**Hand-over after the customer visit: eight-pin busbar for a DIN-rail actuator**

The customer makes a switching actuator, eight modules wide. Installers now join its eight supply terminals with seven loops of wire. They want a single-phase pin busbar instead: push it in, tighten the screws, done. It competes with scraps of wire, so it must be cheap. Volume is 120,000 bars a year.

**Fit**
- Terminals: two blocks of four at 15.24 mm pitch, 16 mm between the blocks' nearest terminals. Breaker busbars don't fit.
- Each terminal takes a pin 11 to 13 mm long, up to 2.5 mm wide, within 0.3 mm of its place.
- The bar seats on the flat housing. Cut or uncut, with its ends covered, it may be 125 mm long, 16.5 mm wide and stand 6.5 mm proud.
- Mass: 16 g at most.

**Electrical**
- 250 V AC, 16 A. At 20 A it may warm by 45 K.
- A fault behind the 16 A breaker lets through 35,000 A²s.
- Indoors, behind the board's cover. Once seated, a 12 mm test finger must touch no live metal.
- Insulation: V-0, 2,500 V AC test, and 3 mm through air from live metal to the outside (4 kV impulse).

**Use**
- Pushed home with 50 N. With all screws loose, pulled straight out with 30 N over the eight terminals.
- Installers shorten it to any number of pins with diagonal pliers, and may miss the mark by 1 mm. The cut end must then be covered, and the cover must stay on against a 10 N pull.
- Packs hold six bars, with enough to cover four cut ends.

**Maker**
A shop for small pressed-metal and moulded electrical parts. Its press dies give one piece a stroke.

# The design

**What the terminals and the housing leave me**

The pins sit at ±8, ±23.24, ±38.48 and ±53.72 mm from the middle. Everything else must fit in 6.5 mm above the housing, including whatever covers a cut end.

The pin carries the most current for its size. I take 2.3 x 1.5 mm, about 3.4 mm² after its edges are rounded. At 16 A that is 4.7 A/mm². For the fault, (115 x 3.4)² gives about 153,000 A²s against the 35,000 asked.

The mechanical loads are small: 50 N in and 30 N out, or 3.75 N a pin on the way out.

**Lying the copper down**

One piece of copper with eight pins has no joints to heat or loosen. The simplest is a flat comb standing on edge, with no bends. But a spine of 6 mm² in 1.5 mm strip is then 4 mm tall. Add a 0.8 mm floor and 2.2 mm of wall above the copper to reach 3 mm through air over the rim, and the bar stands 7 mm proud. That is over the limit before a cut end is covered.

So the spine lies flat and the teeth bend up through 90 degrees. Copper and floor now take 2.3 mm, and a tray 4.8 mm high leaves 2.5 mm of wall above the copper. With the 0.8 mm wall, the path over the rim is at least 3.3 mm. Reinforced insulation would need 5.5 mm, so 2.2 mm more height, which I don't have. This is basic insulation behind the board's cover.

The comb is half-hard ETP copper. The spine is 4.8 mm wide at the pins and 4 mm in the gaps. The copper weighs about 11 g and the whole bar about 14 g. Strip of 2 mm would add nearly 4 g and break the 16 g limit, with no need from the current.

At this volume a progressive die is right. It asks for one thickness, rounded inside corners and a bend across the rolling direction; I use 1.2 mm inside radius, 0.8 of the thickness. Each tooth is 3 mm wide through the bend and narrows to 2.3 mm just above it, so only the slim pin comes near the rim and enters the terminal. The pins stand 12 mm above the rim, and their tips have 0.5 mm chamfers to find the openings. Tumbling takes off the burrs.

The die is wasteful. A comb needs about 124 x 22.6 mm of strip and uses 29% of it. Two combs with interleaved teeth would save copper, but the shop's dies give one piece a stroke. The clean scrap is sold back.

**Keeping the comb in a closed tray**

The tray is a trough of V-0 PA6, 116.4 x 15.5 x 4.8 mm, with walls and floor of 0.8 mm and 0.7 mm at the pockets' noses. The pins stand in eight pockets that project 4.9 mm in front, so the channel that pliers must cut is only 10.6 mm wide. The last pockets end flush with the tray.

A pocket 6 mm wide, with the pin 0.9 mm behind its nose, would be smaller, but it misses the 3 mm through air by 2.1 mm in front and by over 1 mm at the sides. So each pocket is 9 mm wide and its pin stands 3.3 mm behind the nose; 0.3 mm is for play and the bend. Of the 2.4 mm that this takes, the noses give 1.5 mm by moving out. If they gave it all, a capped bar would be 17.2 mm wide, over the limit. The pins and studs give the other 0.9 mm by moving back, where there is room behind the spine.

Snap hooks could hold the comb. In a mould without slides, though, each hook needs a window in the floor under its nose, and the copper lies right there, 0.8 mm from the outside. I want the floor closed, so I use studs: 1.6 mm in diameter, one behind each pin, melted down to domed heads 3.2 mm wide. With a stud at every pin, any cut length keeps its copper.

On the way out, the pin pulls 7.75 mm from the spine's rear edge and the stud holds at 2.7 mm from it. That puts 3.75 x 7.75 / 2.7 = 11 N on each stud, or 5.5 MPa on 1.95 mm², against a yield of about 45 MPa for moist polyamide. On the way in, the thumb's force goes through the floor into the copper. The flat copper starts 1.95 mm behind the pins' centre line, so each stud also sees about 4 N.

Polyamide grows with heat and damp, and copper hardly does. I allow 0.7%, which is 0.37 mm at the outermost stud. The two middle holes are round, 1.8 mm, and locate the comb. The other six are slots with 0.4 mm of play each way along the bar.

Eight guides behind the spine, 0.2 mm clear of it, lead the comb down onto the studs. All these features point the same way as the pins, so the mould opens in one straight line, with 1 degree of draft on the walls.

**Cutting it, and covering the cut**

Each of the seven gaps has one V notch in its middle, 0.3 mm deep, down both walls and across the floor. It leaves 0.5 mm of insulation. With a pair, the installer could cut closer to the piece he keeps, but between pockets this wide the cap's cheeks would then have no room. One cut in the middle leaves a stub on both pieces that takes a cap.

The cover is a loose moulded cap: a hood over the outside of the stub. It can't lean on the cut face, which is rough and may be 1 mm out. Friction alone would depend on how damp the tray is. So it latches inside the trough. Low ribs stand on both walls, 1.2 mm to either side of each notch. Two prongs ride on the ribs' ledges; each grips its rib between a stop and a barb. The hood overlaps the stub by 2.4 mm and leaves 1.6 mm of air before its end wall, so a cut 1 mm long still fits.

With that overlap alone, the way out between roof and floor is about 3 mm for a clean cut, and a cut 1 mm short loses 1 mm of it, which is a miss. So a tongue, 0.6 mm thick, takes the roof 1.5 mm further along the floor. That makes 4.5 mm, or 3.5 mm after a short cut, with 0.5 mm over for play and a rough cut.

The barb catches by 0.4 mm. As a plain beam 0.8 mm thick and 3.7 mm long, the prong strains 3 x 0.8 x 0.4 / (2 x 3.7²) = 3.5% while it springs past. That is high but happens once or twice in its life. It must still be compared with the strain that the resin allows when dry.

The ribs need the sides of the channel, so between the pins the spine steps back to its 4 mm neck on the channel's centre line. The cap is then symmetric and fits either end. Its mould needs one slide, for the backs of the barbs.

**Putting it together**

Nothing is bought in but strip and resin. Mould the tray and let it take up moisture. Lay it in a nest, open side up, and lower the comb over the studs; the pockets admit it one way only. Hold it down and stake all eight studs at once. Gauge the pins, test continuity, and pack six bars with four loose caps.

**Check against the brief**

- Length 116.4 mm: met. Width 15.5 mm, 16.3 mm with a cap and 16.4 mm once the polyamide has grown: met at nominal sizes, but whether the 0.1 mm left under the limit covers the tolerances of tray and cap must be worked out before release. Height 4.8 mm, 5.6 mm with a cap: met.
- Mass about 14 g: met.
- Pins 12 mm long and 2.3 mm wide: met. Position within 0.3 mm: to be tested. One degree of error in the bend moves a tip by 0.23 mm, so the gauge matters.
- The fault: met by calculation. 16 A, and the rise at 20 A: to be tested. The loss is only about 0.1 W at 16 A.
- Test finger: met when the rim is seated and every cut end is capped.
- V-0: the resin is a V-0 grade, but its rating at walls this thin is to be tested. 2,500 V AC: to be tested at the notches.
- 3 mm through air: **missed by 0.1 mm at the pockets' sides** when the tray shifts along the comb, and met by calculation elsewhere. It is at least 3.3 mm from the spine over the rim. Each pin leaves the rim 3.3 mm behind its pocket's nose and 4.5 - 1.15 = 3.35 mm from the pocket's sides. The wider tooth ends 1.1 mm under the rim and 2.2 mm from the wall, so its path is √(2.2² + 1.1²) + 0.8 = 3.3 mm. But the slots let the tray shift by 0.4 mm, as the polyamide grows or when a cut piece has lost the round holes. That leaves √(1.8² + 1.1²) + 0.8 = 2.9 mm. Before release, the pockets must be 9.4 mm wide, which makes it 3.1 mm, and the corners where they meet the channel must be rounded by 0.4 mm instead of 0.6 mm, to clear the cap's cheeks. The pliers then get 5.8 mm. The model doesn't have this change yet. At a capped end it is 3.5 mm after a cut 1 mm short.
- Push of 50 N: met by calculation, since the floor bears on the copper and the studs see less than on the way out. Straight pull of 30 N: met by calculation for the studs; the floor around them, at an estimated 17 MPa, is to be tested. If one pin took the whole 30 N, its stud would see about 44 MPa, at its yield. Every screw must be loose first.
- Cutting with pliers: to be tested on the 6 mm² neck, between pockets that leave the jaws only 6.2 mm. A 1 mm error: a long cut still clears the end wall by 0.6 mm, or its copper by 0.2 mm when that has slid 0.4 mm in its slots. A short one leaves only 0.2 mm of tray in front of the ribs, so the cap's hold there is to be tested.
- Cap against 10 N: to be tested. I estimate that it begins to yield at about 12 N, so the margin is thin.
- Cheapness: not costed. The bar has yet to be priced against seven loops of wire. The copper scrap is the weak point.

One limit on use remains. A capped end reaches at least 10 mm beyond its last pin, so two capped pieces can't sit on neighbouring terminals 15.24 mm apart. One terminal must be left between them. The same holds across the 16 mm in the middle, so a bar cut into two fours can't serve both blocks with the cut ends facing each other. With the halves swapped they clear each other, but the capped ends then span 128 mm, over the 125 mm allowed. Whether installers need pieces so close together is a question for the customer, and it stays open.

design.py (build123d, millimetres) builds the pieces and their assembly, and ends with product, the parts list, where each made piece names the folder of its shop programs. Its other words: bodies: what moves as one, the first standing still; joins: how the copies of a body hold; order: each copy with the way it comes from, and how far; set: formed after fitting; beside: lies by the product; part_of: the larger machine; yearly: how many are made in a year; spec: the ratings, loads, sizes and flows of such a product; tools: tool points with their payload.

FILE: design.py
"""Single-phase pin busbar, 250 V 16 A: a copper comb heat-staked into a tray, and a loose cap for a cut end."""
from math import radians, tan

from build123d import *


COPPER, RESIN = "copper ETP", "PA6 V0"  # the strip is half hard

# The pins enter the actuator's supply terminals (4 mm2, IEC 60999-1): two blocks of four
# at its maker's own pitch, not the 17.8 of breaker combs. The rim seats on its DIN 43880 housing.
PITCH, MIDDLE_PITCH, BLOCK_PINS = 2 * 7.62, 16, 4
PIN_X = sorted(side * (MIDDLE_PITCH / 2 + i * PITCH) for side in (-1, 1) for i in range(BLOCK_PINS))
GAP_X = [(left + right) / 2 for left, right in zip(PIN_X, PIN_X[1:])]

# Tray: sizes at the rim, y from the noses of the pockets
WIDTH, HEIGHT = 15.5, 4.8
POCKET_W, POCKET_OUT = 9, 4.9  # 3 mm through air from the pin to the outside, and 0.3 for play; at the sides the slots take 0.4, so 9.4 is needed
LENGTH = 2 * PIN_X[-1] + POCKET_W
CHANNEL_W, CHANNEL_Y = WIDTH - POCKET_OUT, (WIDTH + POCKET_OUT) / 2
WALL, NOSE_WALL = 0.8, 0.7
FLOOR = 0.8
DRAFT, SHUT_OFF = 1, 3  # degrees, on walls and where the mould's halves meet
DRAFT_SLOPE, SHUT_SLOPE = tan(radians(DRAFT)), tan(radians(SHUT_OFF))
NOSE_CHAMFER, CORNER_CHAMFER, EDGE_CHAMFER = 1.6, 1.6, 0.5
RECESS_R, EDGE_R, RIM_R = 0.6, 0.3, 0.2
NOTCH_DEPTH, RIB_SPACING = 0.3, 3.2
GUIDE_W, GUIDE_Y, LEAD_IN = 3, 12, 0.2
MARK_L, MARK_W, MARK_DEPTH, MARK_Y = 3.8, 1.3, 0.15, 11.6  # blind, so that the floor is closed under the copper

# Comb: y as in the tray, z from its underside
STRIP, TUMBLED_R = 1.5, 0.2
PIN_W, PIN_Y, PIN_OVER_RIM, TIP_CHAMFER = 2.3, 3.3, 12, 0.5
PIN_TOP = HEIGHT - FLOOR + PIN_OVER_RIM
TOOTH_W, BEND_R, ROOT_R = 3, 1.2, 0.5
SHOULDER = (TOOTH_W - PIN_W) / 2
BEND_Z = STRIP + BEND_R
SHOULDER_Z = BEND_Z + TUMBLED_R  # well under the rim, for the path through air
BEND_Y = PIN_Y + BEND_Z
SPINE_W, SPINE_CHAMFER, TOOTH_FLAT = 4.8, 1, 1  # the teeth run flat so far before they bend
SPINE_L = 2 * PIN_X[-1] + TOOTH_W
SPINE_FRONT = BEND_Y + TOOTH_FLAT
SPINE_REAR = SPINE_FRONT + SPINE_W
NECK_W, NECK_L, HEEL_L = 4, 8.2, 11.4  # at the notches it is 6 mm2, in the middle of the channel
NECK_FRONT, NECK_REAR = CHANNEL_Y - NECK_W / 2, CHANNEL_Y + NECK_W / 2
HEEL_OUT = NECK_REAR - SPINE_REAR

# A staked stud behind each pin, so that any cut length keeps its copper
STUD_D, STUD_Y, END_STUD_IN, STUD_PLAY = 1.6, 9.1, 1, 0.1
HEAD_D, HEAD_H = 3.2, 1
SWELL = 0.3  # the middle holes are round; the others let the polyamide grow so much more each way
STUD_X = [PIN_X[0] + END_STUD_IN, *PIN_X[1:-1], PIN_X[-1] - END_STUD_IN]
HOLE_X = [x for x in STUD_X if abs(x) < PITCH]
SLOT_X = [x for x in STUD_X if abs(x) > PITCH]
HOLE_D, HEAD_Z = STUD_D + 2 * STUD_PLAY, FLOOR + STRIP

# End cap: y from the inside of its roof, z from the inside of its end wall
CAP_DEPTH = 4
CAP_RELIEF = 1.6  # air between end wall and cut; the rest of the hood fits on the stub
CAP_INSIDE = CHANNEL_W  # snug at the rim, where the cut walls give
TONGUE_W, TONGUE_L = 9.4, 1.5  # it takes the roof past the cheeks, for 3 mm through air after a short cut too
PRONG_L, PRONG_SPACING = 5.7, 5.4
PRONG_W, PRONG_H = 0.8, 1.8  # on edge, so that they spring sideways and reach down to the ribs
BARB, BARB_LAND, BARB_PLAY, STOP_H = 0.45, 0.2, 0.1, 0.5
CAP_OPEN_SIDE = Plane(Location((0, HEIGHT, -WALL), (SHUT_OFF - 90, 0, 0)))
CAP_ASIDE = 18  # it lies loose beside the uncut bar

# Catch ribs stand either side of every notch, so the cap latches on both pieces, whichever notch is cut
RIB_T, RIB_TOP = 0.8, 3.7
LEDGE_TOP = HEIGHT - PRONG_H
PRONG_IN, PRONG_OUT = (PRONG_SPACING - PRONG_W) / 2, (PRONG_SPACING + PRONG_W) / 2
STOP_Z = CAP_RELIEF + (RIB_SPACING - RIB_T) / 2
BARB_Z = STOP_Z + RIB_T + BARB_PLAY


def tray_form(wall=0, nose_wall=0, floor=0):
    """The tray's outer form; with wall sizes, the room inside it."""
    less = wall * (1 - tan(radians(45 / 2)))  # a chamfer is so much smaller behind an even wall
    with BuildPart() as trough:
        with BuildSketch(Plane.XY.offset(HEIGHT)) as plan:
            with Locations((0, CHANNEL_Y)):
                Rectangle(LENGTH - 2 * wall, CHANNEL_W - 2 * wall)
            with Locations([(x, nose_wall) for x in PIN_X]):
                Rectangle(POCKET_W - 2 * wall, WIDTH / 2, align=(Align.CENTER, Align.MIN))
            chamfer(plan.vertices().group_by(Axis.Y)[-1], CORNER_CHAMFER - less)
        extrude(amount=floor - HEIGHT)
        draft(trough.faces().filter_by(Plane.XY, reverse=True), Plane.XY.offset(HEIGHT), -DRAFT)
        chamfer(trough.edges().group_by(Axis.Z)[0].group_by(Axis.Y)[0], NOSE_CHAMFER - less)
        uprights = trough.edges().filter_by(lambda edge: abs(edge.tangent_at().Z) > 0.9)
        fillet(uprights.filter_by_position(Axis.Y, POCKET_OUT, WIDTH / 2), RECESS_R + wall)
    return trough.part


def sharp_edges(part):
    """The edges at which two faces meet at an angle."""
    normals = {}
    for face in part.faces():
        for edge in face.edges():
            normals.setdefault(edge, []).append(face.normal_at(edge @ 0.5))
    return ShapeList(edge for edge, pair in normals.items() if pair[0].get_angle(pair[-1]) > 10)


def moulded_tray():
    """The tray as it leaves the mould, with straight studs."""
    outside, room = tray_form(), tray_form(WALL, NOSE_WALL, FLOOR)
    with BuildPart() as tray:
        # An open trough with broken edges
        add(outside)
        chamfer(tray.edges().group_by(Axis.Z)[0].filter_by_position(Axis.Y, POCKET_OUT + WALL, WIDTH), EDGE_CHAMFER)
        add(room, mode=Mode.SUBTRACT)
        fillet(sharp_edges(tray).filter_by_position(Axis.Z, -1, HEIGHT - RIM_R), EDGE_R)
        fillet(tray.faces().sort_by(Axis.Z)[-1].outer_wire().edges(), RIM_R)

        # Cutting notches: a V down the front wall, across the floor and up the rear wall
        lean = HEIGHT * DRAFT_SLOPE
        with BuildPart(mode=Mode.PRIVATE) as notch:
            with BuildLine(Plane.YZ):
                Polyline((POCKET_OUT, HEIGHT), (POCKET_OUT + lean, 0), (WIDTH - lean, 0), (WIDTH, HEIGHT))
            with BuildSketch(Plane.XY.offset(HEIGHT)):
                with Locations((0, POCKET_OUT)):
                    RegularPolygon(NOTCH_DEPTH, 4)
            sweep(transition=Transition.RIGHT)
        with Locations([(x, 0) for x in GAP_X]):
            add(notch.part, mode=Mode.SUBTRACT)

        # Catch ribs on both walls, each with a ledge for a prong of the cap
        outer = (CHANNEL_W - WALL) / 2
        for inner, top in ((PRONG_IN, LEDGE_TOP), (PRONG_OUT, RIB_TOP)):
            with BuildSketch(Plane.XY.offset(FLOOR)):
                with Locations([(x, CHANNEL_Y) for x in GAP_X]), GridLocations(RIB_SPACING, outer + inner, 2, 2):
                    Rectangle(RIB_T, outer - inner)
            extrude(amount=top - FLOOR, taper=DRAFT)

        # Guides lead the spine down onto the studs; the floor has a shallow mark under each
        with BuildPart(mode=Mode.PRIVATE) as guide:
            with BuildSketch():
                Rectangle(GUIDE_W, WALL, align=(Align.CENTER, Align.MIN))
            extrude(amount=HEIGHT - FLOOR, taper=DRAFT / 2)
            chamfer(guide.edges().group_by(Axis.Z)[-1].sort_by(Axis.Y)[0], LEAD_IN)
        with Locations([(x, GUIDE_Y, FLOOR) for x in PIN_X]):
            add(guide.part)
        with BuildSketch(), Locations([(x, MARK_Y) for x in PIN_X]):
            Rectangle(MARK_L, MARK_W)
        extrude(amount=MARK_DEPTH, taper=DRAFT, mode=Mode.SUBTRACT)

        # Studs, up to the rim, with a rounded root
        with BuildPart(mode=Mode.PRIVATE) as stud:
            Cone(STUD_D / 2, (STUD_D - (HEIGHT - FLOOR) * DRAFT_SLOPE) / 2, HEIGHT - FLOOR, align=(Align.CENTER, Align.CENTER, Align.MIN))
            chamfer(stud.edges().sort_by(Axis.Z)[-1], 2 * LEAD_IN)
            Cylinder(STUD_D, FLOOR / 2, align=(Align.CENTER, Align.CENTER, Align.MAX))
            fillet(stud.edges().filter_by(GeomType.CIRCLE).group_by(Axis.Z)[1].sort_by(SortBy.RADIUS)[0], STUD_PLAY)
        with Locations([(x, STUD_Y, FLOOR) for x in STUD_X]):
            add(stud.part)
    return tray.part


def make_tray():
    moulded = moulded_tray()
    with BuildPart() as tray:
        # The studs' ends are melted down to domed heads, tight on the comb
        add(moulded)
        with BuildPart(mode=Mode.PRIVATE) as head:
            dome_r = (HEAD_D**2 / 4 + HEAD_H**2) / (2 * HEAD_H)
            with Locations((0, 0, HEAD_H - dome_r)):
                Sphere(dome_r)
            split(bisect_by=Plane.XY)
        with Locations([(x, STUD_Y, HEAD_Z) for x in STUD_X]):
            Cylinder(HEAD_D / 2, HEIGHT, align=(Align.CENTER, Align.CENTER, Align.MIN), mode=Mode.SUBTRACT)
            add(head.part)
    return tray.part


def make_comb():
    with BuildPart() as comb:
        # Spine and teeth lie flat, and the teeth bend up. Between the pins the spine steps back, clear of the catch ribs
        with BuildSketch() as plan:
            with Locations((0, SPINE_FRONT)):
                Rectangle(SPINE_L, SPINE_W, align=(Align.CENTER, Align.MIN))
            with Locations([(x, BEND_Y) for x in PIN_X]):
                Rectangle(TOOTH_W, SPINE_W, align=(Align.CENTER, Align.MIN))
            chamfer(plan.vertices().group_by(Axis.Y)[-1], SPINE_CHAMFER)
            with Locations([(x, SPINE_REAR) for x in GAP_X]):
                Trapezoid(HEEL_L, HEEL_OUT, 45, align=(Align.CENTER, Align.MIN))
            with Locations([(x, NECK_FRONT) for x in GAP_X]):
                Rectangle(NECK_L, SPINE_W, align=(Align.CENTER, Align.MAX), mode=Mode.SUBTRACT)
            fillet([v for v in plan.vertices() if v.Y > SPINE_FRONT - TOOTH_FLAT / 2 and abs(v.X) < PIN_X[-1]], ROOT_R)
            with Locations([(x, STUD_Y) for x in HOLE_X]):
                Circle(HOLE_D / 2, mode=Mode.SUBTRACT)
            with Locations([(x, STUD_Y) for x in SLOT_X]):
                SlotCenterToCenter(2 * SWELL, HOLE_D, mode=Mode.SUBTRACT)
        extrude(amount=STRIP)
        revolve(comb.faces().group_by(Axis.Y)[0], Axis((0, BEND_Y, BEND_Z), (-1, 0, 0)), 90)
        extrude(comb.faces().group_by(Axis.Z)[-1], amount=PIN_TOP - BEND_Z)

        # Pins: the teeth narrow just above the bend, and end in chamfered tips
        with BuildSketch(mode=Mode.PRIVATE) as flanks:
            Polygon((TOOTH_W / 2, SHOULDER_Z), (TOOTH_W / 2, PIN_TOP), (PIN_W / 2 - TIP_CHAMFER, PIN_TOP),
                    (PIN_W / 2, PIN_TOP - TIP_CHAMFER), (PIN_W / 2, SHOULDER_Z + SHOULDER), align=None)
            mirror(about=Plane.YZ)
        with BuildSketch(Plane.XZ):
            with Locations([(x, 0) for x in PIN_X]):
                add(flanks.sketch)
        extrude(amount=BEND_Y, dir=(0, 1, 0), mode=Mode.SUBTRACT)
        pin_edges = sharp_edges(comb).filter_by(Axis.Y, reverse=True).filter_by_position(Axis.Z, HEIGHT, PIN_TOP + 1)
        fillet(pin_edges, TUMBLED_R)
    return comb.part


def cap_room():
    """The room for the tray's stub."""
    with BuildPart() as room:
        Box(CAP_INSIDE, 2 * HEIGHT, CAP_DEPTH, align=(Align.CENTER, Align.MIN, Align.MIN))
        draft(room.faces().filter_by(Plane.XY, reverse=True), Plane.XY, -DRAFT / 2)
        fillet(room.edges().filter_by(Axis.Z, tolerance=DRAFT).group_by(Axis.Y)[0], EDGE_R)
    return room.part


def make_end_cap():
    room = cap_room()
    with BuildPart() as cap:
        # A hood of end wall, roof and two cheeks, open toward the actuator
        with Locations((0, -WALL, -WALL)):
            Box(CAP_INSIDE + 2 * WALL, 2 * HEIGHT, CAP_DEPTH + WALL, align=(Align.CENTER, Align.MIN, Align.MIN))
        draft(cap.faces().filter_by(Plane.XY, reverse=True), Plane.XY.offset(CAP_DEPTH), -DRAFT)
        chamfer(cap.edges().group_by(Axis.Z)[0], EDGE_CHAMFER)
        fillet(cap.edges().filter_by(Axis.Z, tolerance=2 * DRAFT).group_by(Axis.Y)[0], EDGE_R)
        split(bisect_by=CAP_OPEN_SIDE, keep=Keep.BOTTOM)
        add(room, mode=Mode.SUBTRACT)
        mouth = cap.edges().group_by(Axis.Z)[-1].filter_by(lambda edge: edge.length > 2 * WALL)
        chamfer([*mouth.filter_by(Axis.Y).sort_by(Axis.X)[1:3], mouth.filter_by(Axis.X).sort_by(Axis.Y)[-1]], LEAD_IN)

        # A tongue takes the roof further along the tray's floor
        with BuildSketch(Plane.XY.offset(CAP_DEPTH - LEAD_IN)):
            with Locations((0, -WALL / 2)):
                Rectangle(TONGUE_W, WALL - LEAD_IN)
        extrude(amount=LEAD_IN + TONGUE_L, taper=DRAFT)

        # Two prongs ride on the ledges and keep the roof on the tray's floor. Each springs inward
        # past its rib, and then holds it between a square-backed barb and a stop
        top, taper = HEIGHT - WALL * SHUT_SLOPE, PRONG_L * DRAFT_SLOPE
        under, crest = top - PRONG_H, PRONG_OUT + BARB
        with BuildPart(mode=Mode.PRIVATE) as prongs:
            with BuildSketch(Plane.XZ) as plan:
                Polygon((PRONG_IN, 0), (PRONG_OUT, 0), (PRONG_OUT - BARB_Z * DRAFT_SLOPE, BARB_Z), (crest, BARB_Z),
                        (crest, BARB_Z + BARB_LAND), (PRONG_OUT - LEAD_IN, PRONG_L), (PRONG_IN + taper, PRONG_L), align=None)
                Rectangle(CAP_INSIDE / 2, WALL / 2, align=(Align.MIN, Align.MAX))
                fillet(plan.vertices().group_by(Axis.Y)[1].sort_by(Axis.X)[1:3], EDGE_R)
            extrude(amount=-HEIGHT)
            with BuildSketch(Plane.YZ):
                Polygon((top, 0), (top - taper, PRONG_L), (under + taper + LEAD_IN, PRONG_L), (under + taper, PRONG_L - LEAD_IN),
                        (under + STOP_Z * DRAFT_SLOPE, STOP_Z), (under - STOP_H + STOP_Z * DRAFT_SLOPE, STOP_Z), (under - STOP_H, 0), align=None)
            extrude(amount=CAP_INSIDE, mode=Mode.INTERSECT)
            mirror(about=Plane.YZ)
        add(prongs.part)
    return cap.part


if __name__ == "__main__":
    tray, comb, end_cap = make_tray(), make_comb(), make_end_cap()
    assembly = Compound(children=[
        Location((0, 0, 0)) * tray,  # Tray-1
        Location((0, 0, FLOOR)) * comb,  # Comb-1
        Location((LENGTH / 2 + CAP_ASIDE, WIDTH / 2, HEIGHT), (90 + DRAFT, 0, 180)) * end_cap,  # End cap-1
    ])

product = {
    "name": "Single-phase pin busbar for actuators",
    "yearly": 120000,
    "pieces": {
        "Tray": {"folder": "tray", "material": RESIN, "finish": "#d7d7d5 plastic", "set": True},
        "Comb": {"folder": "comb", "material": COPPER, "finish": "copper"},
        "End cap": {"folder": "end_cap", "material": RESIN, "finish": "#d7d7d5 plastic"},
    },
    "bodies": {"busbar": ["Tray-1", "Comb-1"]},
    "joins": [["Tray-1", "Comb-1", "stake"]],
    # Four loose caps come with six bars; one snaps on only where the installer has cut a bar
    "beside": ["End cap-1"],
    "order": [
        {"put": ["Tray-1"]},
        {"put": ["Comb-1"], "from": [0, 0, 1], "travel": 2 * HEIGHT},
        {"put": ["End cap-1"], "from": [0, 0, 1], "travel": 2 * HEIGHT},  # packed, not fitted
    ],
    "part_of": "distribution board with a DIN-rail actuator",
    "spec": {
        "volts": 250, "amps": 16, "hz": 50, "watts_lost": 0.1, "cooling": "natural air",
        "ka": 6,  # only behind the board's 16 A breaker: the bar has no fuse
        "ip": 20,  # only when plugged in, with the actuator closing the open side
        "size": [None, WIDTH, HEIGHT + PIN_OVER_RIM], "grams": 14,
        "mates": [["Comb-1", "comb"]],  # an actuator's comb with its own pins and pitch, not a breaker's
        # The screws that release it belong to the actuator
        "swap": {"pull": [0, 0, -1], "grip": "Tray-1", "release": "terminal screws", "live": False, "tools": True},
        # Pushed home into the open terminals, and pulled out of them
        "loads": [{"on": "Comb-1", "newtons": 50, "way": [0, 0, -1]}, {"on": "Comb-1", "newtons": 30, "way": [0, 0, 1]}],
    },
}
